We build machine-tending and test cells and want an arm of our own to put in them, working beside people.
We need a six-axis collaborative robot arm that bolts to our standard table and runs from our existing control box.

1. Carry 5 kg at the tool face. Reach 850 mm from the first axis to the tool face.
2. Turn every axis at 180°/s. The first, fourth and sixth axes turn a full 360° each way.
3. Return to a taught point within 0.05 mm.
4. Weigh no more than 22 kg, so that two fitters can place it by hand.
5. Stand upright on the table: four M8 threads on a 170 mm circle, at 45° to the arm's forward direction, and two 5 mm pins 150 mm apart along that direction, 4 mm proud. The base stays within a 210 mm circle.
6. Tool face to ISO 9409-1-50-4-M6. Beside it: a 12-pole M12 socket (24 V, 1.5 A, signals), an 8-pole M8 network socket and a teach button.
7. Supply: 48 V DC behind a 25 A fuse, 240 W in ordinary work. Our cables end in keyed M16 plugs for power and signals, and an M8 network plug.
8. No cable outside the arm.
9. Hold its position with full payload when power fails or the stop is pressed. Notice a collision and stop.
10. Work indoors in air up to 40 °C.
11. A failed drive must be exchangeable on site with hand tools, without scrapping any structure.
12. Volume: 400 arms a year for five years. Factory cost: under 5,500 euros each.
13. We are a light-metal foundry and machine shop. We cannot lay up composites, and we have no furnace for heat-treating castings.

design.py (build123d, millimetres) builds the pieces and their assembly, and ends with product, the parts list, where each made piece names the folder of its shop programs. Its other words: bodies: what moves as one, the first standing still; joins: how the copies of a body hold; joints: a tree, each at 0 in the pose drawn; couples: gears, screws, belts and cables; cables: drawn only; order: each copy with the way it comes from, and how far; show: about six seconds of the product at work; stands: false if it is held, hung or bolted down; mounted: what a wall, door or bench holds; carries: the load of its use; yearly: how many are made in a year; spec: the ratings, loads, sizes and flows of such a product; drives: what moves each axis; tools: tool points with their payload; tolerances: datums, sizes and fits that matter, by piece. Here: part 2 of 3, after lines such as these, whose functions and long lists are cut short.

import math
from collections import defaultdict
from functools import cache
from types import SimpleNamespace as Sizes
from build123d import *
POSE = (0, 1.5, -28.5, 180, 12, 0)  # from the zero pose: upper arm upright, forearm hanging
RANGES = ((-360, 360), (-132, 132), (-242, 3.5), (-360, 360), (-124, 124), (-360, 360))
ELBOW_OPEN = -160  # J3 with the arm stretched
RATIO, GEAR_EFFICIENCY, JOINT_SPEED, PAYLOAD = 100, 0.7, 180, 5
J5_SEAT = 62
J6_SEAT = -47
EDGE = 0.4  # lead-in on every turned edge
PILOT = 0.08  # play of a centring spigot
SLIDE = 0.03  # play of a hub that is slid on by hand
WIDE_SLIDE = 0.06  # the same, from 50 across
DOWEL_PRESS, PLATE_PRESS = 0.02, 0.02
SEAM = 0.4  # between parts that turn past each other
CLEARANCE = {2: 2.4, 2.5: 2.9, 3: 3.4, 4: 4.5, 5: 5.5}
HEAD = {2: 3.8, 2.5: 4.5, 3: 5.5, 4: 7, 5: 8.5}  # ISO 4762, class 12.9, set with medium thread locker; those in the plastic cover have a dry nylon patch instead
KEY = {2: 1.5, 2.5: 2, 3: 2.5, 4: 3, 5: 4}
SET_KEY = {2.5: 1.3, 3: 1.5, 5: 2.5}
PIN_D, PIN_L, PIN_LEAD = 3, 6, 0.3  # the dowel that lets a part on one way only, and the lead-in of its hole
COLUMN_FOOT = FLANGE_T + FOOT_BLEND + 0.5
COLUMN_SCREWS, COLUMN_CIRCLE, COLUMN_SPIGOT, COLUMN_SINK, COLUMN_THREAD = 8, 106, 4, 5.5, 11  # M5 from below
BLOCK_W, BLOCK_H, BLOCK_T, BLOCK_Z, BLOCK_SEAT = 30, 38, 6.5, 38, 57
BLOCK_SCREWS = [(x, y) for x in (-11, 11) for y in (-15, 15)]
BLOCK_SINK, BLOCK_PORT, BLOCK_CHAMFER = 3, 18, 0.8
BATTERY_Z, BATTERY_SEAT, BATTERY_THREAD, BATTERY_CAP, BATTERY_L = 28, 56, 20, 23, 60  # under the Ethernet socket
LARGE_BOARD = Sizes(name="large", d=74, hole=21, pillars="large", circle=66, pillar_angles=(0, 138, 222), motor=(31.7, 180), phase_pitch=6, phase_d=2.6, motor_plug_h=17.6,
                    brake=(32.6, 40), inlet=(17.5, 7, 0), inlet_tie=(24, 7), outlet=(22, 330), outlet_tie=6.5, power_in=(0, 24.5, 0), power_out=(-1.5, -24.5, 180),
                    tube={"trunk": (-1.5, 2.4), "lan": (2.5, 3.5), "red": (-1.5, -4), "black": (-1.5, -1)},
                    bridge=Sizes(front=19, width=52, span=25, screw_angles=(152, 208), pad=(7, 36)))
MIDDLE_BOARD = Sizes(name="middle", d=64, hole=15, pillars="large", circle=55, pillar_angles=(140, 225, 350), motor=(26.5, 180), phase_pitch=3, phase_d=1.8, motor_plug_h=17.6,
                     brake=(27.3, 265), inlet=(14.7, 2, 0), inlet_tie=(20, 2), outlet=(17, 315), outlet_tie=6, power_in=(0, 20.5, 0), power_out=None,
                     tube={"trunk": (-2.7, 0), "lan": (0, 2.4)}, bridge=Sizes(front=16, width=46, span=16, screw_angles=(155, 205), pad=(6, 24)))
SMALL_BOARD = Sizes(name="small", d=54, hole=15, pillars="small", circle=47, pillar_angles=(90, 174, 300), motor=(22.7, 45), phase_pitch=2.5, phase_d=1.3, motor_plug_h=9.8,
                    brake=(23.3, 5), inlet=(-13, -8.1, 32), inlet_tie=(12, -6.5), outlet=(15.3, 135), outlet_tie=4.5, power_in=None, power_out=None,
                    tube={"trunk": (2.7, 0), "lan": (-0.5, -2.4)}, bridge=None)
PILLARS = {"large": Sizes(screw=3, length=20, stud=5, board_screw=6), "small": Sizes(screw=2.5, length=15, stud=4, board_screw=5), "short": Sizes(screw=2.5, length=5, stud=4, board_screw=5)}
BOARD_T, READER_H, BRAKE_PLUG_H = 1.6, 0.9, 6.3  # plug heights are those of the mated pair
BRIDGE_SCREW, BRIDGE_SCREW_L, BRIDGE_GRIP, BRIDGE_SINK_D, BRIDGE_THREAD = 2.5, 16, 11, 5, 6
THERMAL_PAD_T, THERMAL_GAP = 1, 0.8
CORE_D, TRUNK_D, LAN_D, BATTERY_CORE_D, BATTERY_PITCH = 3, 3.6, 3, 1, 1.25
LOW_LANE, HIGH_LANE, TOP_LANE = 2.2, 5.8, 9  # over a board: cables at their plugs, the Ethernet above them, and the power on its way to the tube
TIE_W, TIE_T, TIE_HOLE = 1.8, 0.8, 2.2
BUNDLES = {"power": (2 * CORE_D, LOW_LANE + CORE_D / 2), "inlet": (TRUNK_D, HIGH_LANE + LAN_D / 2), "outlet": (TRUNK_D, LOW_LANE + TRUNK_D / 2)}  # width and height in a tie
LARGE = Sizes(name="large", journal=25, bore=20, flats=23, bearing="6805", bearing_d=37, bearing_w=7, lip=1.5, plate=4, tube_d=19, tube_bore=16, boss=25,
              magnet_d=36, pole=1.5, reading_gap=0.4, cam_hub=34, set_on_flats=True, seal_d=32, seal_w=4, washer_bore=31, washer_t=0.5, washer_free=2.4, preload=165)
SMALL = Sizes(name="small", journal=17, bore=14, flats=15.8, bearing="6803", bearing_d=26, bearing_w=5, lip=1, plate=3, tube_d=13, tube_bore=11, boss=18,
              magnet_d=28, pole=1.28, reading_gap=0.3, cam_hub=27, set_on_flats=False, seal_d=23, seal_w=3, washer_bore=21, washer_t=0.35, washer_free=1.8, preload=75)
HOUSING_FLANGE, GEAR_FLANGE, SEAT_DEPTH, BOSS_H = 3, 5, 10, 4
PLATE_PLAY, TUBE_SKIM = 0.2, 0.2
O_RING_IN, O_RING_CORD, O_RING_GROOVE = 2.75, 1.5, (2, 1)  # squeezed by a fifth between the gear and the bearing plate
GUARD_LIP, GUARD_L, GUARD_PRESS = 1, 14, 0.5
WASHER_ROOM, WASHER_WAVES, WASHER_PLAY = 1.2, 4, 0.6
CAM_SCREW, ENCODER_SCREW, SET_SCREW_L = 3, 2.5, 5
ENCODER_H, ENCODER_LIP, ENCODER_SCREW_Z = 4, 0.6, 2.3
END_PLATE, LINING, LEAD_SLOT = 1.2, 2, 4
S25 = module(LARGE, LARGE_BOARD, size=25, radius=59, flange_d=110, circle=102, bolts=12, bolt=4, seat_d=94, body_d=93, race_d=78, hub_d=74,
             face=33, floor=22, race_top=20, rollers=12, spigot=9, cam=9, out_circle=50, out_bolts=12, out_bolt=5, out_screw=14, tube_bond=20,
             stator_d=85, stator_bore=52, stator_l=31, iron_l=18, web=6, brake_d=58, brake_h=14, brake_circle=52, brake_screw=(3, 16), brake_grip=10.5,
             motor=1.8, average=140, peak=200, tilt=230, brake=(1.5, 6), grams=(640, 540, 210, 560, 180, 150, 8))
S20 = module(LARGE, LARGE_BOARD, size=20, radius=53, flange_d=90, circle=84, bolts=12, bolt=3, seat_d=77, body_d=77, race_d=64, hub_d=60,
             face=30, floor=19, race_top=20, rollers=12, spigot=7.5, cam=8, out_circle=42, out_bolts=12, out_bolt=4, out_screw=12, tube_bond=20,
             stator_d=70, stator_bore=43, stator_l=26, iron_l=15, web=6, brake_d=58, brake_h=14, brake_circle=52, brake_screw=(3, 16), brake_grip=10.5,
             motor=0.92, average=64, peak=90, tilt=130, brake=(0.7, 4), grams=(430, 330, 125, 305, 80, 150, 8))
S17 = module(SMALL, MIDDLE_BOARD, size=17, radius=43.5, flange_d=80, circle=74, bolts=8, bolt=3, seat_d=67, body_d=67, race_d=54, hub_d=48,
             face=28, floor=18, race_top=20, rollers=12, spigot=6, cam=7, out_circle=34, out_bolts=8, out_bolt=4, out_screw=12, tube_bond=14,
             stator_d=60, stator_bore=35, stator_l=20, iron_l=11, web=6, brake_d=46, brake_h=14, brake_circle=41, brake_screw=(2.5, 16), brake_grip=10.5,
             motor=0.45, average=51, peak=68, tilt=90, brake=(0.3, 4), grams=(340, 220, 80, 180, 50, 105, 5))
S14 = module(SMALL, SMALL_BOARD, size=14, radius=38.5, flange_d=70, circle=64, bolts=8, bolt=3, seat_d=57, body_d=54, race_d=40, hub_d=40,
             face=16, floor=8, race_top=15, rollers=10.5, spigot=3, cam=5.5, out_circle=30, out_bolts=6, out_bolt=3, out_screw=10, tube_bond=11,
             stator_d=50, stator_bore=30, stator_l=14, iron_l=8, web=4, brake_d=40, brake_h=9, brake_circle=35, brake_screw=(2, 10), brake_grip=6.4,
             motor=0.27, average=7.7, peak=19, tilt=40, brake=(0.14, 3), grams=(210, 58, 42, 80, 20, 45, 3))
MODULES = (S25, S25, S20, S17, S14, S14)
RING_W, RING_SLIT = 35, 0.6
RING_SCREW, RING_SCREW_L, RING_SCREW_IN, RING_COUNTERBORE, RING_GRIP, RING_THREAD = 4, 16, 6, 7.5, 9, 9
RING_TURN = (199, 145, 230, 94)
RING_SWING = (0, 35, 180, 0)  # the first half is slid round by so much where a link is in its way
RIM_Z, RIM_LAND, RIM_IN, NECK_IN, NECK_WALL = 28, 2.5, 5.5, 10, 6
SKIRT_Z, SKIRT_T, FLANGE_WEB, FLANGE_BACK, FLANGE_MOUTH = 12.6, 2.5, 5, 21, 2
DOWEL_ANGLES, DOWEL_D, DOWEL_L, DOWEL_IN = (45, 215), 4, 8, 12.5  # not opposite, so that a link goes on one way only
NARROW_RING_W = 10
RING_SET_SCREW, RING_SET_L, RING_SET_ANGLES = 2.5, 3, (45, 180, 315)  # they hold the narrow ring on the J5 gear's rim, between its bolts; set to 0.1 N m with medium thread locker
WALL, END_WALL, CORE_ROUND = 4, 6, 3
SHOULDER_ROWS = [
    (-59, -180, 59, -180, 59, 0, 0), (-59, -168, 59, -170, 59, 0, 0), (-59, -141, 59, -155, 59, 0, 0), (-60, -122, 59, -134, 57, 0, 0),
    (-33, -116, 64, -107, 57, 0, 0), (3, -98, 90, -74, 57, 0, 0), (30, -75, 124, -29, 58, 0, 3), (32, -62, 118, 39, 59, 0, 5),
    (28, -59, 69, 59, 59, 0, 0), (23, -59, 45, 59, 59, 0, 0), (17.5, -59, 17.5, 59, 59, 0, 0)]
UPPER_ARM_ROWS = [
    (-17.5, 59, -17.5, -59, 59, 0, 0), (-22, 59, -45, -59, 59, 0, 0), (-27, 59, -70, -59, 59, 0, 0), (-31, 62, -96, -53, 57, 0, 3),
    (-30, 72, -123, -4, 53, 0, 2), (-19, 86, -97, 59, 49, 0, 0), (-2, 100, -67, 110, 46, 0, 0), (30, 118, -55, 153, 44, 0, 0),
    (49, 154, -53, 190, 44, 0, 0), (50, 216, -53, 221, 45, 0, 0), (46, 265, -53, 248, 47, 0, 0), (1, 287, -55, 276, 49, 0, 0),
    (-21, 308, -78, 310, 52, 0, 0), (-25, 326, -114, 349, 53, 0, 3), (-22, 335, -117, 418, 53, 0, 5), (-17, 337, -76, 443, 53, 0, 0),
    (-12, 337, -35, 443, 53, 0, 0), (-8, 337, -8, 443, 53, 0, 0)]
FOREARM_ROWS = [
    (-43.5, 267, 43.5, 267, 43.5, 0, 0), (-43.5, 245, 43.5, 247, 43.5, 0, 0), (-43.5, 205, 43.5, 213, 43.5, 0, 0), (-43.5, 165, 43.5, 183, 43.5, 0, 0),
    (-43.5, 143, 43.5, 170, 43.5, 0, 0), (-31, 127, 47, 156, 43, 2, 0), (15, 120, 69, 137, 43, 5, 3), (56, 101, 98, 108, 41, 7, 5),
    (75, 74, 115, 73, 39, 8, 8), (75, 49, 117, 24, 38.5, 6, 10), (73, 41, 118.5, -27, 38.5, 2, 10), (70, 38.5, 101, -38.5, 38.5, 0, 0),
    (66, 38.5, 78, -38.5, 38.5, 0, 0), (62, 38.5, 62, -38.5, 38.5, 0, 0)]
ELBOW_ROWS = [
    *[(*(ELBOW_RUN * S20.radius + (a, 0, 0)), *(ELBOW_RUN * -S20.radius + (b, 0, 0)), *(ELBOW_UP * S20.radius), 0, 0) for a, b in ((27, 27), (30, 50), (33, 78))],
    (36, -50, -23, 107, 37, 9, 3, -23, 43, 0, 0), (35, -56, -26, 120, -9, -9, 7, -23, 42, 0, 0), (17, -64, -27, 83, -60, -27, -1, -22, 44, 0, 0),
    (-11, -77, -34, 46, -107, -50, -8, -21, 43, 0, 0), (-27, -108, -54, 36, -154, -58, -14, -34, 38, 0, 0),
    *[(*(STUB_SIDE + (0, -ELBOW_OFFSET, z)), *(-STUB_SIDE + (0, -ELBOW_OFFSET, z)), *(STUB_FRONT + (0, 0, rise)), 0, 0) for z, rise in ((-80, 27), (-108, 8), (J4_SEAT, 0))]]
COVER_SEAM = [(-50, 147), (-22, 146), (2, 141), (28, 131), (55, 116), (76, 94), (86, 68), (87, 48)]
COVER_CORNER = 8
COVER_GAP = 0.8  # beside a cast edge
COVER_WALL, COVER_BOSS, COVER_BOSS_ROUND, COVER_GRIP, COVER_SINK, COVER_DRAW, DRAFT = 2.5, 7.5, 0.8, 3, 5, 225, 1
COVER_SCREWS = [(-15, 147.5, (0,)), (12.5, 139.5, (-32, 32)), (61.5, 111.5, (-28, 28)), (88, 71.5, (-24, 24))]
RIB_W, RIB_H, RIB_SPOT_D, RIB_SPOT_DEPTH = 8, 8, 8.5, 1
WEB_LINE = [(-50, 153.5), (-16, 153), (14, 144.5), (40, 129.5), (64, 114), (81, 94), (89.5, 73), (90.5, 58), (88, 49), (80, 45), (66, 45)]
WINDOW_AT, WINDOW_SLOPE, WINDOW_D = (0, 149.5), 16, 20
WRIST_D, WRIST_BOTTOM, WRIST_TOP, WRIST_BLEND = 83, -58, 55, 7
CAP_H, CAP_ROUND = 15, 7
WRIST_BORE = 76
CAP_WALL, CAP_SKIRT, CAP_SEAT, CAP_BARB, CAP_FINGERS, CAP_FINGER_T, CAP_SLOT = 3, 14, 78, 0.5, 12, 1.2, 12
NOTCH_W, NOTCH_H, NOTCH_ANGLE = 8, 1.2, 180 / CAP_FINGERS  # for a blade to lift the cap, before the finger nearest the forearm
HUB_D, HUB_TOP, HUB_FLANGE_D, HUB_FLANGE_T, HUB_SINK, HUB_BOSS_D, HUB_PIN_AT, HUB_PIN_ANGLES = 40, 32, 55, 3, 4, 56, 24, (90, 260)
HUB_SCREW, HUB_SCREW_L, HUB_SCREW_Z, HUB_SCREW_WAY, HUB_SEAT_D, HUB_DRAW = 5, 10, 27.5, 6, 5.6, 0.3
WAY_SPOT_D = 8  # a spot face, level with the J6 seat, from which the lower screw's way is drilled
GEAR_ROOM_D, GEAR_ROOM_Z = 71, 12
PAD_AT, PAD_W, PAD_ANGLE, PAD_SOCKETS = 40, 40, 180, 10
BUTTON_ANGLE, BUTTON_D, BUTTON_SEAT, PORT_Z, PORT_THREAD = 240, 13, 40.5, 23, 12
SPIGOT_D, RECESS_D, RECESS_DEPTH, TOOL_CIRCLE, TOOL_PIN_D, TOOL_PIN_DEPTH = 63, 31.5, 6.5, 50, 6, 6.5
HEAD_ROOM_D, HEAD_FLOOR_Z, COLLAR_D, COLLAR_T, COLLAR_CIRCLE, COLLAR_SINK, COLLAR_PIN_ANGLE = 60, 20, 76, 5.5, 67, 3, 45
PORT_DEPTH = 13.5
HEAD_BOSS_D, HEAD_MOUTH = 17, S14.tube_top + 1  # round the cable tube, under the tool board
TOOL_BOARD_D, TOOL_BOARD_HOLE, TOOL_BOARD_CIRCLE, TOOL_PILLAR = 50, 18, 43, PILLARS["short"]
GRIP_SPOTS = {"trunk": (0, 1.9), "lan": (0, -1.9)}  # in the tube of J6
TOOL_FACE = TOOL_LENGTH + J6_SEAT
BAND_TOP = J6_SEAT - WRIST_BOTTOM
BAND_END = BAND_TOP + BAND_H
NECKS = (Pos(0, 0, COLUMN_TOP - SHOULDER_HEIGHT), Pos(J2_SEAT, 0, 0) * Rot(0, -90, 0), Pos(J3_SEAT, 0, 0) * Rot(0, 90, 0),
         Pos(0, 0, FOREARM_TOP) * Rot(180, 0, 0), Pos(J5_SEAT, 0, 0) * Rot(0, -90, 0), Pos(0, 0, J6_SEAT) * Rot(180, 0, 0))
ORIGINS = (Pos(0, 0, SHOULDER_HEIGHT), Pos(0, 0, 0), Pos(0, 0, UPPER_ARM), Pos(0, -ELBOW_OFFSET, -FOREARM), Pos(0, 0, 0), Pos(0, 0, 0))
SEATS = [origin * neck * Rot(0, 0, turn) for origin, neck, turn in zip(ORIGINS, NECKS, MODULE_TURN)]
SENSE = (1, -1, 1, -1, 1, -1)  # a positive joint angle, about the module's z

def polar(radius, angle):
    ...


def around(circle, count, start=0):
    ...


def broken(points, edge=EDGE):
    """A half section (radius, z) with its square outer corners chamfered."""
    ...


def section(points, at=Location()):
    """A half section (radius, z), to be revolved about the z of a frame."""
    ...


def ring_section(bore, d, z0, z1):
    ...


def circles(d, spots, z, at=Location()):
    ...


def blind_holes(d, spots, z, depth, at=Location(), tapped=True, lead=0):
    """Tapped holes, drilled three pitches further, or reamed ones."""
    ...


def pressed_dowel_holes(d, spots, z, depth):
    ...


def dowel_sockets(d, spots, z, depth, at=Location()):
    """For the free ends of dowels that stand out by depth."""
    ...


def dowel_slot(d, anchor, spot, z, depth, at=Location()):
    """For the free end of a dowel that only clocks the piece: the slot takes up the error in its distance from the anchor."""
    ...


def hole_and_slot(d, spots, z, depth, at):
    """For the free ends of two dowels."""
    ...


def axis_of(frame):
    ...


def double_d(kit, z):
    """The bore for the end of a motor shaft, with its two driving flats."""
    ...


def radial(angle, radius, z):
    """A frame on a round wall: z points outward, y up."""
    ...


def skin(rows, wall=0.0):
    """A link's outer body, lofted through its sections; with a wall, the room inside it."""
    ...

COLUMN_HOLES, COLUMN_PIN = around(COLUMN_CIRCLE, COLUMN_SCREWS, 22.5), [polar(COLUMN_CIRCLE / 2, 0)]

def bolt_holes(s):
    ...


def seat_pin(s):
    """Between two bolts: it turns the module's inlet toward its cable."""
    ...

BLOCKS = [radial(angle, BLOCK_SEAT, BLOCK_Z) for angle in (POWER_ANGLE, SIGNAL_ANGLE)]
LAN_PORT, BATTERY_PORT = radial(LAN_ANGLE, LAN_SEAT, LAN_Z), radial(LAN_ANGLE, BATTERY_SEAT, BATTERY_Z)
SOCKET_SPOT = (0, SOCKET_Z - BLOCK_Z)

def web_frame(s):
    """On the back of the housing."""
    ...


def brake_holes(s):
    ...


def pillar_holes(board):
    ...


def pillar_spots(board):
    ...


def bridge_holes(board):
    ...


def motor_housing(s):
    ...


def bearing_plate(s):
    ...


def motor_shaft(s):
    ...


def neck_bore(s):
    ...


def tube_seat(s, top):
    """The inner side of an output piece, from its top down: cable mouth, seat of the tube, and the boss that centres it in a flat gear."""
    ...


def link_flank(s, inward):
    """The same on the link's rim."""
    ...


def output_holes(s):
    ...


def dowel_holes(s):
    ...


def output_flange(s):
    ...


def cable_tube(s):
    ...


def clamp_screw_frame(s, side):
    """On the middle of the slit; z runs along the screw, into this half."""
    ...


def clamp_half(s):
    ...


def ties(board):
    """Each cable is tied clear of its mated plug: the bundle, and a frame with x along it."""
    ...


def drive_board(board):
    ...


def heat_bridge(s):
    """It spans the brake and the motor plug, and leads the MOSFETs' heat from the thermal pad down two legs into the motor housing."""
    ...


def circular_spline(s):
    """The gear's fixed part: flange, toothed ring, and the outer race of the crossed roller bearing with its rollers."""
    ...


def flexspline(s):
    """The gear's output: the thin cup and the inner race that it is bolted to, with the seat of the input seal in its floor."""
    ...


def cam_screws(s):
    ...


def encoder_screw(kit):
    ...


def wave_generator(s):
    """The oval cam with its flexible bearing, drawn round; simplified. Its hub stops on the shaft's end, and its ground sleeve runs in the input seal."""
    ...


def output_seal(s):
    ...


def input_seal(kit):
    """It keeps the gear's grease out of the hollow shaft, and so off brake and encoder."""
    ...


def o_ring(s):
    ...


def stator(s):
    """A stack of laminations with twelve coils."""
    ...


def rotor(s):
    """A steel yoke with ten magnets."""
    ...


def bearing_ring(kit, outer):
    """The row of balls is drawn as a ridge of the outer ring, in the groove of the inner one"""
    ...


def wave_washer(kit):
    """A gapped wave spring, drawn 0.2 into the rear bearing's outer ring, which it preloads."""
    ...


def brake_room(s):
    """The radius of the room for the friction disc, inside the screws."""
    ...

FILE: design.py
def brake_body(s):
    """A pot magnet with its springs, armature and end plate; its back is at z = 0, and it is centred on the housing's hub."""
    bore, pilot, recess, d = s.journal / 2 + 3, s.bearing_d / 2 + 2 + PILOT / 2, s.hub_end - s.brake_z - 0.3, s.brake_screw[0]
    with BuildPart() as brake:
        revolve(section(broken([(pilot, s.brake_h), (s.brake_d / 2, s.brake_h), (s.brake_d / 2, 0), (bore, 0), (bore, END_PLATE), (brake_room(s), END_PLATE),
                                (brake_room(s), END_PLATE + LINING), (bore, END_PLATE + LINING), (bore, recess), (pilot, recess)], 0.3)), Axis.Z)
        extrude(circles(CLEARANCE[d], brake_holes(s), 0), s.brake_h, mode=Mode.SUBTRACT)
        with BuildSketch():
            with PolarLocations(s.brake_circle / 2 + d, len(brake_holes(s))):
                SlotCenterToCenter(2 * d, HEAD[d] + 0.5)
        extrude(amount=s.brake_h - s.brake_grip, mode=Mode.SUBTRACT)
    return brake.part


def brake_disc(s):
    with BuildPart() as disc:
        extrude(circles(2 * brake_room(s) - 1, [(0, 0)], END_PLATE + 0.1), LINING - 0.2)
        extrude(double_d(s, END_PLATE), LINING, mode=Mode.SUBTRACT)
    return disc.part


def encoder_ring(kit):
    """Its lip stops on the shaft's end, which sets the reading gap."""
    with BuildPart() as ring:
        revolve(section(ring_section(kit.bore, kit.magnet_d, 0, ENCODER_H)), Axis.Z)
        extrude(double_d(kit, ENCODER_LIP), ENCODER_H, mode=Mode.SUBTRACT)
        extrude(circles(ENCODER_SCREW, [(0, 0)], 2, encoder_screw(kit)), -SET_SCREW_L - 3, mode=Mode.SUBTRACT)
    return ring.part


def pillar_bore(post):
    return min(post.length - 0.8, 6)


def pillar(post):
    with BuildPart() as spacer:
        with BuildSketch():
            RegularPolygon(post.screw + (0 if post.screw < 3 else -0.25), 6, major_radius=post.screw < 3)
        extrude(amount=post.length)
        extrude(circles(post.screw, [(0, 0)], 0), -post.stud)
        extrude(circles(post.screw, [(0, 0)], post.length), -pillar_bore(post), mode=Mode.SUBTRACT)
    return spacer.part


def thermal_pad(board):
    """Stuck on the heat bridge, under the row of MOSFETs; the board squeezes it by a fifth."""
    with BuildPart() as pad:
        Box(*board.bridge.pad, THERMAL_PAD_T, align=(Align.MAX, Align.CENTER, Align.MIN))
    return pad.part


def cable_guard(kit):
    bore, free = kit.tube_bore / 2, (kit.tube_bore + GUARD_PRESS) / 2
    with BuildPart() as guard:
        revolve(section([(bore - 0.7, -GUARD_L), (bore - 0.2, -GUARD_L), (free, 1 - GUARD_L), (free, 0), (kit.tube_d / 2, 0), (kit.tube_d / 2, GUARD_LIP),
                         (bore, GUARD_LIP), (bore - 0.7, 0.3)]), Axis.Z)
    return guard.part


def make_cable_grip():
    """A slit bush that is laid round both cables and pushed into the tube of J6: from here on they turn with the tool, and its plugs feel no twist."""
    bore, free = SMALL.tube_bore / 2, (SMALL.tube_bore + GUARD_PRESS) / 2
    with BuildPart() as grip:
        revolve(section([(0, -GUARD_L), (bore - 0.2, -GUARD_L), (free, 1 - GUARD_L), (free, 0), (SMALL.tube_d / 2, 0), (SMALL.tube_d / 2, GUARD_LIP), (0, GUARD_LIP)]), Axis.Z)
        with BuildSketch(Plane.XY.offset(GUARD_LIP)):
            for name, d in (("trunk", TRUNK_D), ("lan", LAN_D)):
                with Locations(GRIP_SPOTS[name]):
                    Circle(d / 2)
                    Rectangle(SMALL.tube_d, 0.2, align=(Align.MIN, Align.CENTER), rotation=math.copysign(90, GRIP_SPOTS[name][1]))
        extrude(amount=-GUARD_L - GUARD_LIP, mode=Mode.SUBTRACT)
    return grip.part


def cable_tie(bundle):
    """Through the drive board and round a bundle: it keeps the joint's twist off the plug."""
    width, height = BUNDLES[bundle]
    shoulder = BOARD_T + height - 1.5
    with BuildPart() as tie:
        with BuildSketch(Plane.YZ):
            for strap, mode in ((TIE_T, Mode.ADD), (0, Mode.SUBTRACT)):
                with Locations((0, shoulder)):
                    SlotOverall(width + 2 * strap, 3 + 2 * strap, mode=mode)
                    Rectangle(width + 2 * strap, shoulder + strap, align=(Align.CENTER, Align.MAX), mode=mode)
        extrude(amount=TIE_W / 2, both=True)
        with Locations((0, width / 2 + 0.1, BOARD_T + LOW_LANE)):
            Box(3, 2.4, 3, align=(Align.CENTER, Align.MIN, Align.CENTER))
    return tie.part


@cache
def screw(d, length):
    """ISO 4762."""
    with BuildPart() as cap:
        revolve(section([(0, -length), (d / 2 - 0.3, -length), (d / 2, 0.3 - length), (d / 2, 0), (HEAD[d] / 2, 0), (HEAD[d] / 2, 0.9 * d), (HEAD[d] / 2 - 0.1 * d, d), (0, d)]), Axis.Z)
        with BuildSketch(Plane.XY.offset(d)):
            RegularPolygon(KEY[d] / 2, 6, major_radius=False)
        extrude(amount=-0.55 * d, mode=Mode.SUBTRACT)
    return cap.part


def set_screw(d, length, point):
    """ISO 4026 with a flat point, ISO 4027 with a cone; point is the diameter of its tip."""
    with BuildPart() as grub:
        revolve(section([(0, -length), (point / 2, -length), (d / 2, (d - point) / 2 - length), (d / 2, 0), (0, 0)]), Axis.Z)
        with BuildSketch():
            RegularPolygon(SET_KEY[d] / 2, 6, major_radius=False)
        extrude(amount=-2, mode=Mode.SUBTRACT)
    return grub.part


def dowel(d, length):
    """ISO 2338."""
    with BuildPart() as pin:
        revolve(section(broken(ring_section(0, d, 0, length), d / 10)), Axis.Z)
    return pin.part


# ======== Links

def neck_section(s):
    """The dovetail rim by which a link is clamped to an output flange."""
    return [(0, RIM_Z), (s.radius - RIM_IN, RIM_Z), link_flank(s, RIM_IN), link_flank(s, NECK_IN), (s.radius - NECK_IN, RING_W + 1), (0, RING_W + 1)]


def bore_section(radius, z, depth):
    """A bore from z, with a lead-in."""
    way = math.copysign(EDGE, depth)
    return [(0, z - way), (radius + 2 * EDGE, z - way), (radius, z + way), (radius, z + depth), (0, z + depth)]


@cache
def link_room(joint):
    """The hollow of the link that this joint turns, between its two end walls."""
    s, onward = MODULES[joint], MODULES[joint + 1]
    with BuildPart() as room:
        add(skin(LINK_ROWS[joint], WALL))
        extrude(circles(2 * s.radius - 2, [(0, 0)], RING_W - 1, NECKS[joint]), END_WALL + 1, mode=Mode.SUBTRACT)
        extrude(circles(2 * onward.radius - 2, [(0, 0)], 1, SEATS[joint + 1]), -seat_depth(joint + 1) - 1, mode=Mode.SUBTRACT)
        fillet(room.faces().filter_by(GeomType.PLANE).edges(), CORE_ROUND)
    return room.part


LINK_ROWS = (SHOULDER_ROWS, UPPER_ARM_ROWS, ELBOW_ROWS, FOREARM_ROWS)


def seat_depth(joint):
    return SEAT_DEPTH if MODULES[joint].bolt > 3 else SEAT_DEPTH - 2


@cache
def link(joint):
    """A hollow link: the rim that this joint turns at one end, the seat of the next module at the other."""
    s, onward, neck, seat = MODULES[joint], MODULES[joint + 1], NECKS[joint], SEATS[joint + 1]
    with BuildPart() as shell:
        add(skin(LINK_ROWS[joint]))
        revolve(section(neck_section(s), neck), axis_of(neck))
        add(link_room(joint), mode=Mode.SUBTRACT)
        revolve(section(bore_section(neck_bore(s), RIM_Z, RING_W + END_WALL + 1 - RIM_Z), neck), axis_of(neck), mode=Mode.SUBTRACT)
        revolve(section(bore_section(onward.seat_d / 2, 0, -seat_depth(joint + 1) - 1), seat), axis_of(seat), mode=Mode.SUBTRACT)
        extrude(circles(onward.bolt, bolt_holes(onward), 0, seat), -seat_depth(joint + 1) - CORE_ROUND, mode=Mode.SUBTRACT)
        add([*hole_and_slot(DOWEL_D, dowel_holes(s), RIM_Z, DOWEL_L / 2, neck), *dowel_sockets(PIN_D, seat_pin(onward), 0, -PIN_L / 2, seat)], mode=Mode.SUBTRACT)
    return shell.part


def make_shoulder(): return link(0)
def make_upper_arm(): return link(1)
def make_elbow(): return link(2)


def cover_zone(gap=0.0):
    """All that lies on the cover's side of the seam, drawn back from it by gap."""
    seam = [Vector(x - gap, 0, z - gap) for x, z in COVER_SEAM[:-1]] + [Vector(COVER_SEAM[-1][0] - gap, 0, COVER_SEAM[-1][1] + gap)]
    with BuildPart() as zone:
        with BuildSketch(Plane.XZ) as outline:
            with BuildLine():
                Spline(*[(p.X, p.Z) for p in seam])
                Polyline((seam[-1].X, seam[-1].Z), (seam[0].X, seam[-1].Z), (seam[0].X, seam[0].Z))
            make_face()
            fillet(outline.vertices().sort_by(Axis.X)[-1], COVER_CORNER - gap)
        extrude(amount=S17.radius + 10, both=True)
    return zone.part


def cover_frames():
    """For each row of cover screws: a frame on its rib with z outward, and the screws' places."""
    return [(Pos(x, 0, z) * Rot(0, 90 - COVER_DRAW, 0), [(0, y) for y in ys]) for x, z, ys in COVER_SCREWS]


@cache
def forearm_ribs():
    """The web across the cover's opening, and the ribs on it that take the cover's screws."""
    with BuildPart() as ribs:
        with BuildSketch(Plane.XZ):
            with BuildLine():
                Spline(*WEB_LINE)
            trace(line_width=WALL)
        extrude(amount=S17.radius + 5, both=True)
        extrude(circles(WINDOW_D, [(0, 0)], 0, Pos(WINDOW_AT[0], 0, WINDOW_AT[1]) * Rot(0, WINDOW_SLOPE, 0)), 2 * WALL, both=True, mode=Mode.SUBTRACT)
        for frame, _ in cover_frames():
            with BuildSketch(Plane(frame * Plane.XZ.location)):
                with Locations((0, -RIB_H / 2)):
                    RectangleRounded(RIB_W, RIB_H, 1)
            extrude(amount=S17.radius + 5, both=True)
        add(skin(FOREARM_ROWS, WALL / 2), mode=Mode.INTERSECT)
    return ribs.part


def make_forearm():
    with BuildPart() as forearm:
        add(link(3))
        add(forearm_ribs())
        add(cover_zone(), mode=Mode.SUBTRACT)
        for frame, spots in cover_frames():
            extrude(circles(RIB_SPOT_D, spots, -RIB_SPOT_DEPTH, frame), RIB_H, mode=Mode.SUBTRACT)
            extrude(circles(2.5, spots, 1, frame), -RIB_H - 2, mode=Mode.SUBTRACT)
    return forearm.part


def drafted(d, z, length=30):
    """A cone on each cover screw, widening outward from z."""
    with BuildPart() as cone:
        revolve(section([(0, z), (d / 2, z), (d / 2 + length * math.tan(math.radians(DRAFT)), z + length), (0, z + length)]), Axis.Z)
    return [frame * Pos(*spot) * cone.part for frame, spots in cover_frames() for spot in spots]


def make_forearm_cover():
    """With J5 at 90 degrees it slides out over the wrist."""
    with BuildPart() as bosses:
        add(drafted(COVER_BOSS, -RIB_SPOT_DEPTH))
        add(skin(FOREARM_ROWS, COVER_WALL / 2), mode=Mode.INTERSECT)
    with BuildPart() as cover:
        add(skin(FOREARM_ROWS))
        add(skin(FOREARM_ROWS, COVER_WALL), mode=Mode.SUBTRACT)
        add(cover_zone(COVER_GAP), mode=Mode.INTERSECT)
        add(bosses.part)
        fillet(cover.faces().filter_by(GeomType.CONE).edges().filter_by(GeomType.BSPLINE), COVER_BOSS_ROUND)
        add(drafted(COVER_SINK, COVER_GRIP), mode=Mode.SUBTRACT)
        for frame, spots in cover_frames():
            extrude(circles(CLEARANCE[2.5], spots, COVER_GRIP, frame), -COVER_GRIP - RIB_SPOT_DEPTH, mode=Mode.SUBTRACT)
    return cover.part


# ======== Wrist and tool head

HUB_SCREWS = [NECKS[4] * radial(angle, HUB_BOSS_D / 2 - 1, HUB_SCREW_Z) for angle in (0, 180)]  # on their spot faces: one is reached under the cap, the other through the J6 seat
HUB_SEATS = [radial(angle, HUB_D / 2, HUB_SCREW_Z - HUB_DRAW) for angle in (0, 180)]
HUB_SCREW_PROUD = HUB_D / 2 - HUB_SEAT_D / 2 + HUB_DRAW + HUB_SCREW / 8 + HUB_SCREW_L - (HUB_BOSS_D / 2 - 1)  # with its cone on the flank
HUB_TURN = 30  # puts the gear's screws clear of the two seats
HUB_PINS = [polar(HUB_PIN_AT, angle) for angle in HUB_PIN_ANGLES]
CAP_GROOVE = (WRIST_TOP - CAP_SKIRT + 0.5, WRIST_TOP - CAP_SKIRT + 3.5)


@cache
def wrist_body():
    with BuildPart() as body:
        extrude(circles(WRIST_D, [(0, 0)], WRIST_BOTTOM), WRIST_TOP - WRIST_BOTTOM)
        extrude(circles(2 * S14.radius, [(0, 0)], NARROW_RING_W, NECKS[4]), J5_SEAT - NARROW_RING_W)
        fillet([edge for edge in body.edges() if edge.geom_type not in (GeomType.LINE, GeomType.CIRCLE)], WRIST_BLEND)
    return body.part


@cache
def wrist_room():
    """The wrist's hollow, with the ledge for the J6 module and the boss for the J5 hub left standing in it."""
    bore, ledge = WRIST_BORE / 2, J6_SEAT + seat_depth(5)
    with BuildPart() as room:
        revolve(section([(0, ledge), (bore, ledge), (bore, WRIST_TOP + 1), (0, WRIST_TOP + 1)]), Axis.Z)
        fillet(room.edges().sort_by(Axis.Z)[0], CORE_ROUND)
        extrude(circles(HUB_BOSS_D, [(0, 0)], NARROW_RING_W, NECKS[4]), HUB_TOP + 0.7 - NARROW_RING_W, mode=Mode.SUBTRACT)
        fillet([edge for edge in room.edges() if edge.geom_type not in (GeomType.LINE, GeomType.CIRCLE)], 2)
    return room.part


def make_wrist():
    neck, seat = NECKS[4], SEATS[5]
    with BuildPart() as wrist:
        add(wrist_body())
        add(wrist_room(), mode=Mode.SUBTRACT)
        revolve(section(bore_section(CAP_SEAT / 2, WRIST_TOP, -CAP_SKIRT - 1)), Axis.Z, mode=Mode.SUBTRACT)
        revolve(section(ring_section(0, CAP_SEAT + 2 * CAP_BARB + 0.2, *CAP_GROOVE)), Axis.Z, mode=Mode.SUBTRACT)
        with Locations(Rot(0, 0, NOTCH_ANGLE) * Pos(CAP_SEAT / 2, 0, WRIST_TOP)):
            Box(NOTCH_W, NOTCH_W, 2 * NOTCH_H, mode=Mode.SUBTRACT)
        extrude(circles(GEAR_ROOM_D + 1, [(0, 0)], 0, seat), BAND_TOP, mode=Mode.SUBTRACT)
        extrude(circles(WAY_SPOT_D, [(J5_SEAT - HUB_SCREW_Z, 0)], J6_SEAT), -BAND_TOP, mode=Mode.SUBTRACT)
        revolve(section(bore_section(S14.seat_d / 2, 0, -seat_depth(5) - 0.5), seat), axis_of(seat), mode=Mode.SUBTRACT)
        extrude(circles(S14.bolt, bolt_holes(S14), 0, seat), -seat_depth(5) - 0.5, mode=Mode.SUBTRACT)
        extrude(circles(GEAR_ROOM_D, [(0, 0)], NARROW_RING_W, neck), GEAR_ROOM_Z - NARROW_RING_W, mode=Mode.SUBTRACT)
        extrude(circles(HUB_FLANGE_D + 1, [(0, 0)], GEAR_ROOM_Z, neck), S14.face + HUB_FLANGE_T - GEAR_ROOM_Z, mode=Mode.SUBTRACT)
        revolve(section(bore_section(HUB_D / 2, S14.face + HUB_FLANGE_T, HUB_TOP + 1 - S14.face - HUB_FLANGE_T), neck), axis_of(neck), mode=Mode.SUBTRACT)
        add([*hole_and_slot(PIN_D, HUB_PINS, S14.face + HUB_FLANGE_T, PIN_L / 2, neck), *dowel_sockets(PIN_D, seat_pin(S14), 0, -PIN_L / 2, seat)], mode=Mode.SUBTRACT)
        for frame in HUB_SCREWS:
            extrude(circles(HUB_SCREW, [(0, 0)], 0, frame), HUB_D / 2 - HUB_BOSS_D / 2, mode=Mode.SUBTRACT)
            extrude(circles(HUB_SCREW_WAY, [(0, 0)], 0, frame), WRIST_TOP, mode=Mode.SUBTRACT)
    return wrist.part


def cap_barb():
    """The outer side of a finger, from the lid down. The cap goes on with 35 N; the barbs' 45 degree backs let go at 50 N, or at 20 N on a blade in the notch."""
    skirt, tip, hook = CAP_SEAT / 2 - 0.1, CAP_SEAT / 2 + CAP_BARB, CAP_GROOVE[1] - WRIST_TOP
    return [(skirt + 0.3, 0), (skirt, -0.3), (skirt, hook + 0.1), (tip, hook - CAP_BARB), (tip, hook - CAP_BARB - 0.3), (skirt - 0.2, 1 - CAP_SKIRT)]


@cache
def cap_dome():
    with BuildPart() as dome:
        extrude(circles(WRIST_D, [(0, 0)], 0), CAP_H, taper=DRAFT)
        fillet(dome.edges().sort_by(Axis.Z)[-1], CAP_ROUND)
    return dome.part


def make_wrist_cap():
    """A lid on twelve barbed fingers."""
    inner = cap_barb()[1][0] - CAP_FINGER_T
    with BuildPart() as room:
        extrude(circles(2 * inner, [(0, 0)], 0), CAP_H - CAP_WALL, taper=DRAFT)
        fillet(room.edges().sort_by(Axis.Z)[-1], CAP_ROUND - CAP_WALL)
    with BuildPart() as slot:
        with BuildSketch(Plane.XY.offset(-CAP_SKIRT)):
            Rectangle(8, CAP_SLOT)
        extrude(amount=CAP_SKIRT, taper=2 * DRAFT)
        fillet(slot.edges().filter_by(Axis.X).group_by(Axis.Z)[-1], 1)
    with BuildPart() as cap:
        add(cap_dome())
        add(room.part, mode=Mode.SUBTRACT)
        revolve(section([(inner, 0), *cap_barb(), (inner + 0.15, 1 - CAP_SKIRT)]), Axis.Z)
        with PolarLocations(inner, CAP_FINGERS):
            add(slot.part, mode=Mode.SUBTRACT)
    return cap.part


NARROW_RING_SCREWS = [radial(angle, S14.flange_d / 2 + RING_SET_L, HOUSING_FLANGE + GEAR_FLANGE / 2) for angle in RING_SET_ANGLES]  # on their tops


def narrow_ring_section():
    return broken(ring_section(S14.flange_d + WIDE_SLIDE, 2 * S14.radius, 0, NARROW_RING_W - SEAM))


def make_narrow_ring():
    with BuildPart() as ring:
        revolve(section(narrow_ring_section()), Axis.Z)
        for frame in NARROW_RING_SCREWS:
            extrude(circles(RING_SET_SCREW, [(0, 0)], 1, frame), -RING_SET_L - 2, mode=Mode.SUBTRACT)
    return ring.part


def wrist_hub_section():
    shoulder, spigot = S14.face + HUB_FLANGE_T, (HUB_D - SLIDE) / 2
    return broken([*tube_seat(S14, HUB_TOP), (HUB_FLANGE_D / 2, S14.face), (HUB_FLANGE_D / 2, shoulder), (spigot, shoulder), (spigot, HUB_TOP)])

HUB_HOLES = around(S14.out_circle, S14.out_bolts, HUB_TURN)


def make_wrist_hub():
    with BuildPart() as hub:
        revolve(section(wrist_hub_section()), Axis.Z)
        extrude(circles(CLEARANCE[3], HUB_HOLES, S14.face), HUB_SINK, mode=Mode.SUBTRACT)
        extrude(circles(6, HUB_HOLES, S14.face + HUB_SINK), HUB_TOP, mode=Mode.SUBTRACT)
        extrude(circles(PIN_D - DOWEL_PRESS, HUB_PINS, S14.face), HUB_FLANGE_T, mode=Mode.SUBTRACT)
        for frame in HUB_SEATS:
            revolve(section([(0, 0), (HUB_SEAT_D / 2, 0), (0, -HUB_SEAT_D / 2)], frame), axis_of(frame), mode=Mode.SUBTRACT)
    return hub.part


def tool_head_section(radius):
    top, collar = BAND_TOP + SEAM, BAND_END - COLLAR_T
    return broken([*tube_seat(S14, HEAD_MOUTH), (S14.body_d / 2 + 1, S14.face), (S14.body_d / 2 + 1, top), (radius, top), (radius, BAND_END),
                   (COLLAR_D / 2, BAND_END), (COLLAR_D / 2, collar), (HEAD_ROOM_D / 2, collar), (HEAD_ROOM_D / 2, HEAD_FLOOR_Z),
                   (HEAD_BOSS_D / 2, HEAD_FLOOR_Z), (HEAD_BOSS_D / 2, HEAD_MOUTH)])


TOOL_PORTS = [radial(PAD_ANGLE, PAD_AT, PORT_Z) * Pos(side * PAD_SOCKETS, 0, 0) for side in (-1, 1)]
BUTTON_PORT = radial(BUTTON_ANGLE, BUTTON_SEAT, PORT_Z)
COLLAR_HOLES, COLLAR_PIN = around(COLLAR_CIRCLE, 4, 0), [polar(COLLAR_CIRCLE / 2, COLLAR_PIN_ANGLE)]
TOOL_BOARD_HOLES = around(TOOL_BOARD_CIRCLE, 3, 60)
TOOL_HOLES, TOOL_PIN = [*around(TOOL_CIRCLE, 4, 45), *around(TOOL_CIRCLE, 2, 90)], [polar(TOOL_CIRCLE / 2, 0)]


def band_outline():
    """Round, with the flat pad that carries the two sockets."""
    with BuildSketch() as outline:
        Circle(WRIST_D / 2)
        with Locations(Rot(0, 0, PAD_ANGLE)):
            Rectangle(PAD_AT + 5, PAD_W, align=(Align.MIN, Align.CENTER))
            with Locations((PAD_AT, 0)):
                Rectangle(10, 2 * PAD_W, align=(Align.MIN, Align.CENTER), mode=Mode.SUBTRACT)
        fillet([v for v in outline.vertices() if abs(abs(v.Y) - PAD_W / 2) < 0.01 and abs(v.X) < PAD_AT - 1], 5.5)
    return outline.sketch


def make_tool_head():
    with BuildPart() as head:
        revolve(section(tool_head_section(WRIST_D / 2 + 5)), Axis.Z)
        extrude(band_outline(), BAND_END, mode=Mode.INTERSECT)
        extrude(circles(CLEARANCE[3], output_holes(S14), S14.face), HEAD_FLOOR_Z - S14.face, mode=Mode.SUBTRACT)
        extrude(circles(TOOL_PILLAR.screw, TOOL_BOARD_HOLES, S14.face), HEAD_FLOOR_Z - S14.face, mode=Mode.SUBTRACT)
        add(blind_holes(3, COLLAR_HOLES, BAND_END - COLLAR_T, -7), mode=Mode.SUBTRACT)
        add(pressed_dowel_holes(PIN_D, COLLAR_PIN, BAND_END - COLLAR_T, -PIN_L / 2), mode=Mode.SUBTRACT)
        extrude(circles(BUTTON_D + 1, [(0, 0)], 0, BUTTON_PORT), 2, mode=Mode.SUBTRACT)
        for port in (*TOOL_PORTS, BUTTON_PORT):
            add(blind_holes(PORT_THREAD, [(0, 0)], 2, -PORT_DEPTH - 2, port), mode=Mode.SUBTRACT)
    return head.part


def tool_flange_section():
    collar, spigot, top = (COLLAR_D - WIDE_SLIDE) / 2, (SPIGOT_D - 0.01) / 2, BAND_END - COLLAR_T
    return broken([(0, top), (collar, top), (collar, BAND_END), (spigot, BAND_END), (spigot, TOOL_FACE), (RECESS_D / 2, TOOL_FACE),
                   (RECESS_D / 2, TOOL_FACE - RECESS_DEPTH), (0, TOOL_FACE - RECESS_DEPTH)])


def make_tool_flange():
    with BuildPart() as flange:
        revolve(section(tool_flange_section()), Axis.Z)
        add(blind_holes(6, TOOL_HOLES, TOOL_FACE, -7.5), mode=Mode.SUBTRACT)
        add(blind_holes(TOOL_PIN_D, TOOL_PIN, TOOL_FACE, -TOOL_PIN_DEPTH, tapped=False), mode=Mode.SUBTRACT)
        add(dowel_slot(PIN_D, (0, 0), *COLLAR_PIN, BAND_END - COLLAR_T, PIN_L / 2), mode=Mode.SUBTRACT)
        extrude(circles(CLEARANCE[3], COLLAR_HOLES, BAND_END), -COLLAR_T, mode=Mode.SUBTRACT)
        extrude(circles(6, COLLAR_HOLES, BAND_END - COLLAR_SINK), TOOL_FACE, mode=Mode.SUBTRACT)
    return flange.part


def make_tool_board():
    with BuildPart() as board:
        with BuildSketch():
            Circle(TOOL_BOARD_D / 2)
            Circle(TOOL_BOARD_HOLE / 2, mode=Mode.SUBTRACT)
            with Locations(*TOOL_BOARD_HOLES):
                Circle((TOOL_PILLAR.screw + 0.2) / 2, mode=Mode.SUBTRACT)
        extrude(amount=BOARD_T)
    return board.part


def make_button():
    with BuildPart() as button:
        revolve(section([(0, -12), (PORT_THREAD / 2, -12), (PORT_THREAD / 2, 0), (BUTTON_D / 2, 0), (BUTTON_D / 2, 1), (BUTTON_D / 2 - 0.6, 1.6),
                         (4.8, 1.6), (4.8, 0.8), (4.4, 0.8), (4.4, 1.6), (0, 1.8)]), Axis.Z)
    return button.part


# ======== The pieces of the modules, size by size

def make_motor_housing_25(): return motor_housing(S25)
def make_bearing_plate_25(): return bearing_plate(S25)
def make_motor_shaft_25(): return motor_shaft(S25)
def make_cable_tube_25(): return cable_tube(S25)
def make_output_flange_25(): return output_flange(S25)
def make_clamp_half_25(): return clamp_half(S25)
def make_circular_spline_25(): return circular_spline(S25)
def make_flexspline_25(): return flexspline(S25)
def make_wave_generator_25(): return wave_generator(S25)
def make_output_seal_25(): return output_seal(S25)
def make_o_ring_25(): return o_ring(S25)
def make_stator_25(): return stator(S25)
def make_rotor_25(): return rotor(S25)
def make_brake_body_25(): return brake_body(S25)
def make_brake_disc_25(): return brake_disc(S25)
def make_motor_housing_20(): return motor_housing(S20)
def make_bearing_plate_20(): return bearing_plate(S20)
def make_motor_shaft_20(): return motor_shaft(S20)
def make_cable_tube_20(): return cable_tube(S20)
def make_output_flange_20(): return output_flange(S20)
def make_clamp_half_20(): return clamp_half(S20)
def make_circular_spline_20(): return circular_spline(S20)
def make_flexspline_20(): return flexspline(S20)
def make_wave_generator_20(): return wave_generator(S20)
def make_output_seal_20(): return output_seal(S20)
def make_o_ring_20(): return o_ring(S20)
def make_stator_20(): return stator(S20)
def make_rotor_20(): return rotor(S20)
def make_brake_body_20(): return brake_body(S20)
def make_brake_disc_20(): return brake_disc(S20)
def make_motor_housing_17(): return motor_housing(S17)
def make_bearing_plate_17(): return bearing_plate(S17)
def make_motor_shaft_17(): return motor_shaft(S17)
def make_cable_tube_17(): return cable_tube(S17)
def make_output_flange_17(): return output_flange(S17)
def make_clamp_half_17(): return clamp_half(S17)
def make_circular_spline_17(): return circular_spline(S17)
def make_flexspline_17(): return flexspline(S17)
def make_wave_generator_17(): return wave_generator(S17)
def make_output_seal_17(): return output_seal(S17)
def make_o_ring_17(): return o_ring(S17)
def make_stator_17(): return stator(S17)
def make_rotor_17(): return rotor(S17)
def make_brake_body_17(): return brake_body(S17)
def make_brake_disc_17(): return brake_disc(S17)
def make_motor_housing_14(): return motor_housing(S14)
def make_bearing_plate_14(): return bearing_plate(S14)
def make_motor_shaft_14(): return motor_shaft(S14)
def make_cable_tube_14(): return cable_tube(S14)
def make_circular_spline_14(): return circular_spline(S14)
def make_flexspline_14(): return flexspline(S14)
def make_wave_generator_14(): return wave_generator(S14)
def make_output_seal_14(): return output_seal(S14)
def make_o_ring_14(): return o_ring(S14)
def make_stator_14(): return stator(S14)
def make_rotor_14(): return rotor(S14)
def make_brake_body_14(): return brake_body(S14)
def make_brake_disc_14(): return brake_disc(S14)
def make_drive_board_large(): return drive_board(LARGE_BOARD)
def make_drive_board_middle(): return drive_board(MIDDLE_BOARD)
def make_drive_board_small(): return drive_board(SMALL_BOARD)
def make_heat_bridge_large(): return heat_bridge(S25)
def make_heat_bridge_middle(): return heat_bridge(S17)
def make_thermal_pad_large(): return thermal_pad(LARGE_BOARD)
def make_thermal_pad_middle(): return thermal_pad(MIDDLE_BOARD)
def make_wave_washer_large(): return wave_washer(LARGE)
def make_input_seal_large(): return input_seal(LARGE)
def make_encoder_ring_large(): return encoder_ring(LARGE)
def make_cable_guard_large(): return cable_guard(LARGE)
def make_bearing_inner_large(): return bearing_ring(LARGE, False)
def make_bearing_outer_large(): return bearing_ring(LARGE, True)
def make_wave_washer_small(): return wave_washer(SMALL)
def make_input_seal_small(): return input_seal(SMALL)
def make_encoder_ring_small(): return encoder_ring(SMALL)
def make_cable_guard_small(): return cable_guard(SMALL)
def make_bearing_inner_small(): return bearing_ring(SMALL, False)
def make_bearing_outer_small(): return bearing_ring(SMALL, True)
def make_pillar_large(): return pillar(PILLARS["large"])
def make_pillar_small(): return pillar(PILLARS["small"])
def make_pillar_short(): return pillar(PILLARS["short"])
def make_cable_tie_power(): return cable_tie("power")
def make_cable_tie_inlet(): return cable_tie("inlet")
def make_cable_tie_outlet(): return cable_tie("outlet")


# ======== Where every copy goes, what holds it, and when it is fitted

BODIES = ("base", "shoulder", "upper arm", "elbow", "forearm", "wrist", "tool head")
FRAMES = [Location()]
for origin, neck, sense, angle in zip(ORIGINS, NECKS, SENSE, POSE):
    FRAMES.append(FRAMES[-1] * origin * neck * Rot(0, 0, sense * angle) * neck.inverse())
FIXED = [frame * seat for frame, seat in zip(FRAMES, SEATS)]
TURNING = [frame * neck for frame, neck in zip(FRAMES[1:], NECKS)]
FLIP = Rot(180, 0, 0)
BOARDS = [frame * Pos(0, 0, s.board_z) * FLIP for frame, s in zip(FIXED, MODULES)]

places, bodies, joins = defaultdict(list), {name: [] for name in BODIES}, []
joints, couples, drives, order = [], [], [], []


def put(piece, body, frame):
    places[piece].append(frame)
    copy = f"{piece}-{len(places[piece])}"
    bodies.setdefault(body, []).append(copy)
    return copy


def copies(piece, shape):
    return [frame * shape for frame in places[piece]]


def point(frame, *spot):
    return [round(v, 3) for v in (frame * Pos(*spot)).position]


def way(frame, *direction):
    return [round(v, 5) for v in (frame * Pos(*Vector(*direction).normalized())).position - frame.position]


def step(what, frame, travel):
    """Fitted along the frame's z: from above if travel is positive, else from below."""
    return {"put": [what] if isinstance(what, str) else what, "from": way(frame, 0, 0, travel), "travel": abs(travel)}


def group(name, first, *steps):
    return {"group": name, "steps": [{"put": [first] if isinstance(first, str) else first}, *steps]}


def screws(d, length, body, frame, spots, z, upward=False):
    """A set of screws whose heads bear at z, as one step."""
    names = [put(f"Screw M{d}x{length}", body, frame * Pos(*spot, z) * (FLIP if upward else Location())) for spot in spots]
    return step(names, frame, (length + 15) * (-1 if upward else 1))


def pins(d, length, owner, body, frame, spots, z):
    """Dowels that are pressed into their owner, with their middles at z."""
    names = [put(f"Dowel {d}x{length}", body, frame * Pos(*spot, z - length / 2)) for spot in spots]
    joins.extend([name, owner, "press"] for name in names)
    return names


def fit_base():
    """The flange closes the column last, once the leads are plugged into the J1 board from below."""
    base, here = BODIES[0], Location()
    column = put("Column", base, here)
    order.extend([{"put": [column]}, step(pins(PIN_D, PIN_L, column, base, here, COLUMN_PIN, COLUMN_FOOT), here, -10)])
    for block, kind in zip(BLOCKS, ("Power socket", "Signal socket")):
        order.extend([step(put("Connector block", base, block), block, 20), screws(2.5, 8, base, block, BLOCK_SCREWS, BLOCK_T - BLOCK_SINK),
                      step(put(kind, base, block * Pos(*SOCKET_SPOT, BLOCK_T)), block, 25)])
    order.extend([step(put("LAN socket", base, LAN_PORT), LAN_PORT, 25), step(put("Battery", base, BATTERY_PORT), BATTERY_PORT, BATTERY_L + 10)])
    fit_module(0)
    order.extend([step(put("Base flange", base, here), here, -20), screws(5, 16, base, here, COLUMN_HOLES, COLUMN_SINK, upward=True)])


def fit_bridge(s, body, web):
    """The steps that put heat bridge and thermal pad on the back of a housing. Its feet stand on thermal paste."""
    bridge = put(f"Heat bridge {s.board.name}", body, web)
    pad = put(f"Thermal pad {s.board.name}", body, web * Pos(-s.board.bridge.front, 0, s.pillar.length - THERMAL_GAP))
    joins.append([pad, bridge, "glue"])
    return [step(bridge, web, 30), screws(BRIDGE_SCREW, BRIDGE_SCREW_L, body, web, bridge_holes(s.board), BRIDGE_GRIP), step(pad, web, 10)]


def fit_module(k):
    """Builds module k on the bench, and screws it into its link."""
    s, at, axis, fixed = MODULES[k], FIXED[k], f"J{k + 1}", BODIES[k]
    spinning, web, back = f"{axis} rotor", at * web_frame(s), at * Pos(0, 0, s.brake_z)
    housing, plate, coils, spline, seal = (put(f"{name} {s.size}", fixed, at) for name in ("Motor housing", "Bearing plate", "Stator", "Circular spline", "Output seal"))
    ring = put(f"O ring {s.size}", fixed, at * Pos(0, 0, (O_RING_GROOVE[1] - PLATE_PLAY) / 2 - s.spigot))
    shaft, magnets, cam = (put(f"{name} {s.size}", spinning, at) for name in ("Motor shaft", "Rotor", "Wave generator"))
    cup = put(f"Flexspline {s.size}", BODIES[k + 1], TURNING[k] * Rot(0, 0, HUB_TURN if k == 4 else 0))
    inner_seal = put(f"Input seal {s.name}", BODIES[k + 1], TURNING[k] * Pos(0, 0, s.floor))
    front, rear = ([put(f"Bearing inner {s.name}", spinning, at * Pos(0, 0, z)), put(f"Bearing outer {s.name}", fixed, at * Pos(0, 0, z))] for z in (s.front_bearing_z, s.rear_bearing_z))
    washer = put(f"Wave washer {s.name}", fixed, at * Pos(0, 0, s.rear_bearing_z - WASHER_ROOM))
    brake, disc = put(f"Brake body {s.size}", fixed, back), put(f"Brake disc {s.size}", spinning, back)
    encoder = put(f"Encoder ring {s.name}", spinning, at * Pos(0, 0, s.encoder_z))
    pillars = [put(f"Pillar {s.board.pillars}", fixed, web * Pos(*spot)) for spot in pillar_spots(s.board)]
    board = put(f"Drive board {s.board.name}", fixed, BOARDS[k])
    straps = [put(f"Cable tie {bundle}", fixed, BOARDS[k] * frame) for bundle, frame in ties(s.board)]

    def set_on_shaft(d, frame):
        return step(put(f"Set screw M{d}x{SET_SCREW_L}", spinning, at * frame), at * frame, 10)

    joins.extend([[coils, housing, "glue"], [magnets, shaft, "glue"], [plate, housing, "press"], [front[1], plate, "press"], [front[0], shaft, "press"], [rear[0], shaft, "press"],
                  [seal, spline, "press"], [inner_seal, cup, "press"], *([strap, board, "tie"] for strap in straps)])
    order.extend([
        group(f"{axis} plate", plate, step(front, at, -15)),
        group(f"{axis} shaft", shaft, step(magnets, at, 45), step(rear, at, -35), step(f"@{axis} plate", at, 30), step(cam, at, 20),
              *[set_on_shaft(CAM_SCREW, frame) for frame in cam_screws(s)]),
        group(f"{axis} gear", [spline, cup], step(seal, at, 20), step(inner_seal, at, -40), step(ring, at, -10)),
        group(f"{axis} module", housing, step(pins(PIN_D, PIN_L, housing, fixed, at, seat_pin(s), 0), at, 10), step(coils, at, 55), step(washer, at, 65),
              step(f"@{axis} shaft", at, 85), step(f"@{axis} gear", at, 40),
              step([brake, disc], at, -30), screws(*s.brake_screw, fixed, at, brake_holes(s), s.back_z - s.brake_grip, upward=True),
              step(encoder, at, -15), set_on_shaft(ENCODER_SCREW, Pos(0, 0, s.encoder_z) * encoder_screw(s)), step(pillars, web, 30),
              *(fit_bridge(s, fixed, web) if s.board.bridge else []), step(board, web, 25),
              screws(s.pillar.screw, s.pillar.board_screw, fixed, BOARDS[k], pillar_holes(s.board), BOARD_T), {"put": straps, "in_place": "tied"}),
        step(f"@{axis} module", at, 100),
        screws(s.bolt, 8 + 2 * s.bolt, fixed, at, bolt_holes(s), HOUSING_FLANGE + GEAR_FLANGE)])
    hinge = {"type": "hinge", "on": fixed, "at": point(at, 0, 0, s.face), "axis": way(at, 0, 0, SENSE[k])}
    joints.extend([{"name": axis, "moves": BODIES[k + 1], "range": [end - POSE[k] for end in RANGES[k]], **hinge},
                   {"name": spinning, "moves": spinning, **hinge, "at": point(at, 0, 0, s.iron_z)}])
    couples.append({"follows": spinning, "drive": axis, "ratio": -RATIO, "between": [cam, cup], "unit": True})
    drives.append({"joint": axis, "by": [coils, magnets], "rated": s.rated, "peak": s.peak, "speed": JOINT_SPEED, "brake": True})


def fit_output(k, piece, mouth, spots, grip, dowels):
    """The piece on the gear's output, with its cable tube and the guards at both ends of it; at J6 the rear one grips the harness."""
    s, at, body = MODULES[k], TURNING[k], BODIES[k + 1]
    tube = put(f"Cable tube {s.size}", body, at)
    front = put(f"Cable guard {s.name}", body, at * Pos(0, 0, mouth))
    rear = put(f"Cable guard {s.name}" if k < 5 else "Cable grip", body, at * Pos(0, 0, s.tube_end) * Rot(0, 180, 0))
    joins.extend([[tube, piece, "glue"], [front, piece, "press"], [rear, tube, "press"]])
    guards = [step(front, at, 15), step(rear, at, -15)]
    late = [guards.pop()] if k == 5 else []
    order.extend([group(f"J{k + 1} output", piece, step(tube, at, -30), *guards, step(dowels, at, 20)),
                  step(f"@J{k + 1} output", at, 120), screws(s.out_bolt, s.out_screw, body, at, spots, s.face + grip), *late])


def fit_link(k, name):
    """Output flange, link and clamp ring of J1 to J4."""
    s, at, body = MODULES[k], TURNING[k], BODIES[k + 1]
    flange, shell = put(f"Output flange {s.size}", body, at), put(name, body, FRAMES[k + 1])
    fit_output(k, flange, s.tube_top + FLANGE_MOUTH, output_holes(s), FLANGE_WEB, pins(DOWEL_D, DOWEL_L, flange, body, at, dowel_holes(s), RIM_Z))
    order.append(step(shell, at, 35))
    sides = [at * Rot(0, 0, RING_TURN[k] + turn) for turn in (0, 180)]
    for side, swing in zip(sides, (RING_SWING[k], 0)):
        half = put(f"Clamp half {s.size}", body, side)
        joins.extend([[half, flange, "clamp"], [half, shell, "clamp"]])
        order.append(step(half, side * Rot(0, 0, swing) * clamp_screw_frame(s, 1), s.radius))
        if swing:
            order[-1]["turn"] = {"at": point(at, 0, 0, 0), "axis": way(at, 0, 0, 1), "angle": swing}
    order.extend(screws(RING_SCREW, RING_SCREW_L, body, side * clamp_screw_frame(s, 1), [(0, 0)], RING_GRIP) for side in sides)


def fit_wrist():
    forearm, wrist, at = FRAMES[4], FRAMES[5], TURNING[4]
    ring = put("Narrow ring", "forearm", FIXED[4])
    ring_screws = [step(put(f"Set screw M{RING_SET_SCREW}x{RING_SET_L}", "forearm", FIXED[4] * frame), FIXED[4] * frame, 10) for frame in NARROW_RING_SCREWS]
    lift = [[round(travel * v, 3) for v in way(forearm, *direction)] for direction, travel in (((-1, 0, 0), 14), ((0, 0, -1), 4.5), ((-1, 0, 0), 90))]
    order.extend([step(ring, at, 25), *ring_screws, {"put": [put("Forearm cover", "forearm", forearm)], "path": lift}])
    order.extend(screws(2.5, 10, "forearm", forearm * frame, spots, COVER_GRIP) for frame, spots in cover_frames())
    hub = put("Wrist hub", "wrist", at)
    fit_output(4, hub, HUB_TOP, HUB_HOLES, HUB_SINK, pins(PIN_D, PIN_L, hub, "wrist", at, HUB_PINS, S14.face + HUB_FLANGE_T))
    order.append(step(put("Wrist", "wrist", wrist), at, 26))
    order.extend(step(put("Cone screw", "wrist", wrist * frame * Pos(0, 0, HUB_SCREW_PROUD)), wrist * frame, 45) for frame in HUB_SCREWS)


def fit_tool_head():
    at, body = TURNING[5], BODIES[6]
    head = put("Tool head", body, at)
    fit_output(5, head, HEAD_MOUTH, output_holes(S14), HEAD_FLOOR_Z - S14.face, pins(PIN_D, PIN_L, head, body, at, COLLAR_PIN, BAND_END - COLLAR_T))
    for name, port in zip(("Tool socket", "LAN socket", "Button"), (*TOOL_PORTS, BUTTON_PORT)):
        order.append(step(put(name, body, at * port), at * port, 20))
    deck = HEAD_FLOOR_Z + TOOL_PILLAR.length
    order.extend([step([put("Pillar short", body, at * Pos(*spot, HEAD_FLOOR_Z)) for spot in TOOL_BOARD_HOLES], at, 25),
                  step(put("Tool board", body, at * Pos(0, 0, deck)), at, 20), screws(TOOL_PILLAR.screw, TOOL_PILLAR.board_screw, body, at, TOOL_BOARD_HOLES, deck + BOARD_T),
                  step(put("Tool flange", body, at), at, 15), screws(3, 8, body, at, COLLAR_HOLES, BAND_END - COLLAR_SINK)])
    cap = put("Wrist cap", "wrist", FRAMES[5] * Pos(0, 0, WRIST_TOP))
    joins.append([cap, "Wrist-1", "snap"])
    order.append(step(cap, FRAMES[5], 12))


fit_base()
for number, name in enumerate(("Shoulder", "Upper arm", "Elbow", "Forearm")):
    fit_link(number, name)
    fit_module(number + 1)
fit_wrist()
fit_module(5)
fit_tool_head()
# J2 has its whole range only with the elbow opened; folded, the wrist meets the base first, which the controller prevents.
next(joint for joint in joints if joint["name"] == "J2")["after"] = {"J3": ELBOW_OPEN - POSE[2]}


# ======== Harness

# The way through each link, in its own frame, from the joint that turns it toward the next board, and each cable's place beside that line.
RUNS = ([(26, 0, -126), (62, 0, -86), (90, 8, -52)],
        [(-62, 0, 36), (-42, 0, 112), (-4, 0, 190), (-10, 0, 255), (-56, 0, 306), (-74, -6, 338)],
        [(72, -30, -14), (58, -72, -38), (36, -104, -60)],
        [(0, 0, 185), (44, 0, 143), (72, 0, 120), (90, 0, 98), (102, 0, 70), (106, 4, 44)])
ASIDE = ({"red": (0, 6, 0), "black": (0, 2, 0), "trunk": (0, -2, 0), "lan": (4, -3, -2)},
         {"red": (0, -6, 0), "black": (0, -2, 0), "trunk": (0, 2, 0), "lan": (-5, 2, 0)},
         {"red": (7, 5, 2), "black": (0, -2, 7), "trunk": (-5, 0, -4), "lan": (2, 4, -2)},
         {"trunk": (0, 2, 0), "lan": (3, -2, 0)})
WRIST_RUNS = {"trunk": [(-6, -29, 5), (25, -29, 4)], "lan": [(-15, -29, 10), (25, -29, 8)]}  # over the J6 board, round its rim: the length that J5 twists
GAUGE = {"red": CORE_D, "black": CORE_D, "trunk": TRUNK_D, "lan": LAN_D}
COLOUR = {"red": "red", "black": "black", "trunk": "grey", "lan": "green"}


def place(frame, *spot):
    return (frame * Pos(*spot)).position


def over(k, x, y, height):
    """A place over the back of board k."""
    return place(BOARDS[k], x, y, BOARD_T + height)


def node(k, spot, direction):
    return [BODIES[k], [round(v, 3) for v in spot], [round(v, 5) for v in direction.normalized()]]


def bend_radius(d):
    return 3 * d + 0.3
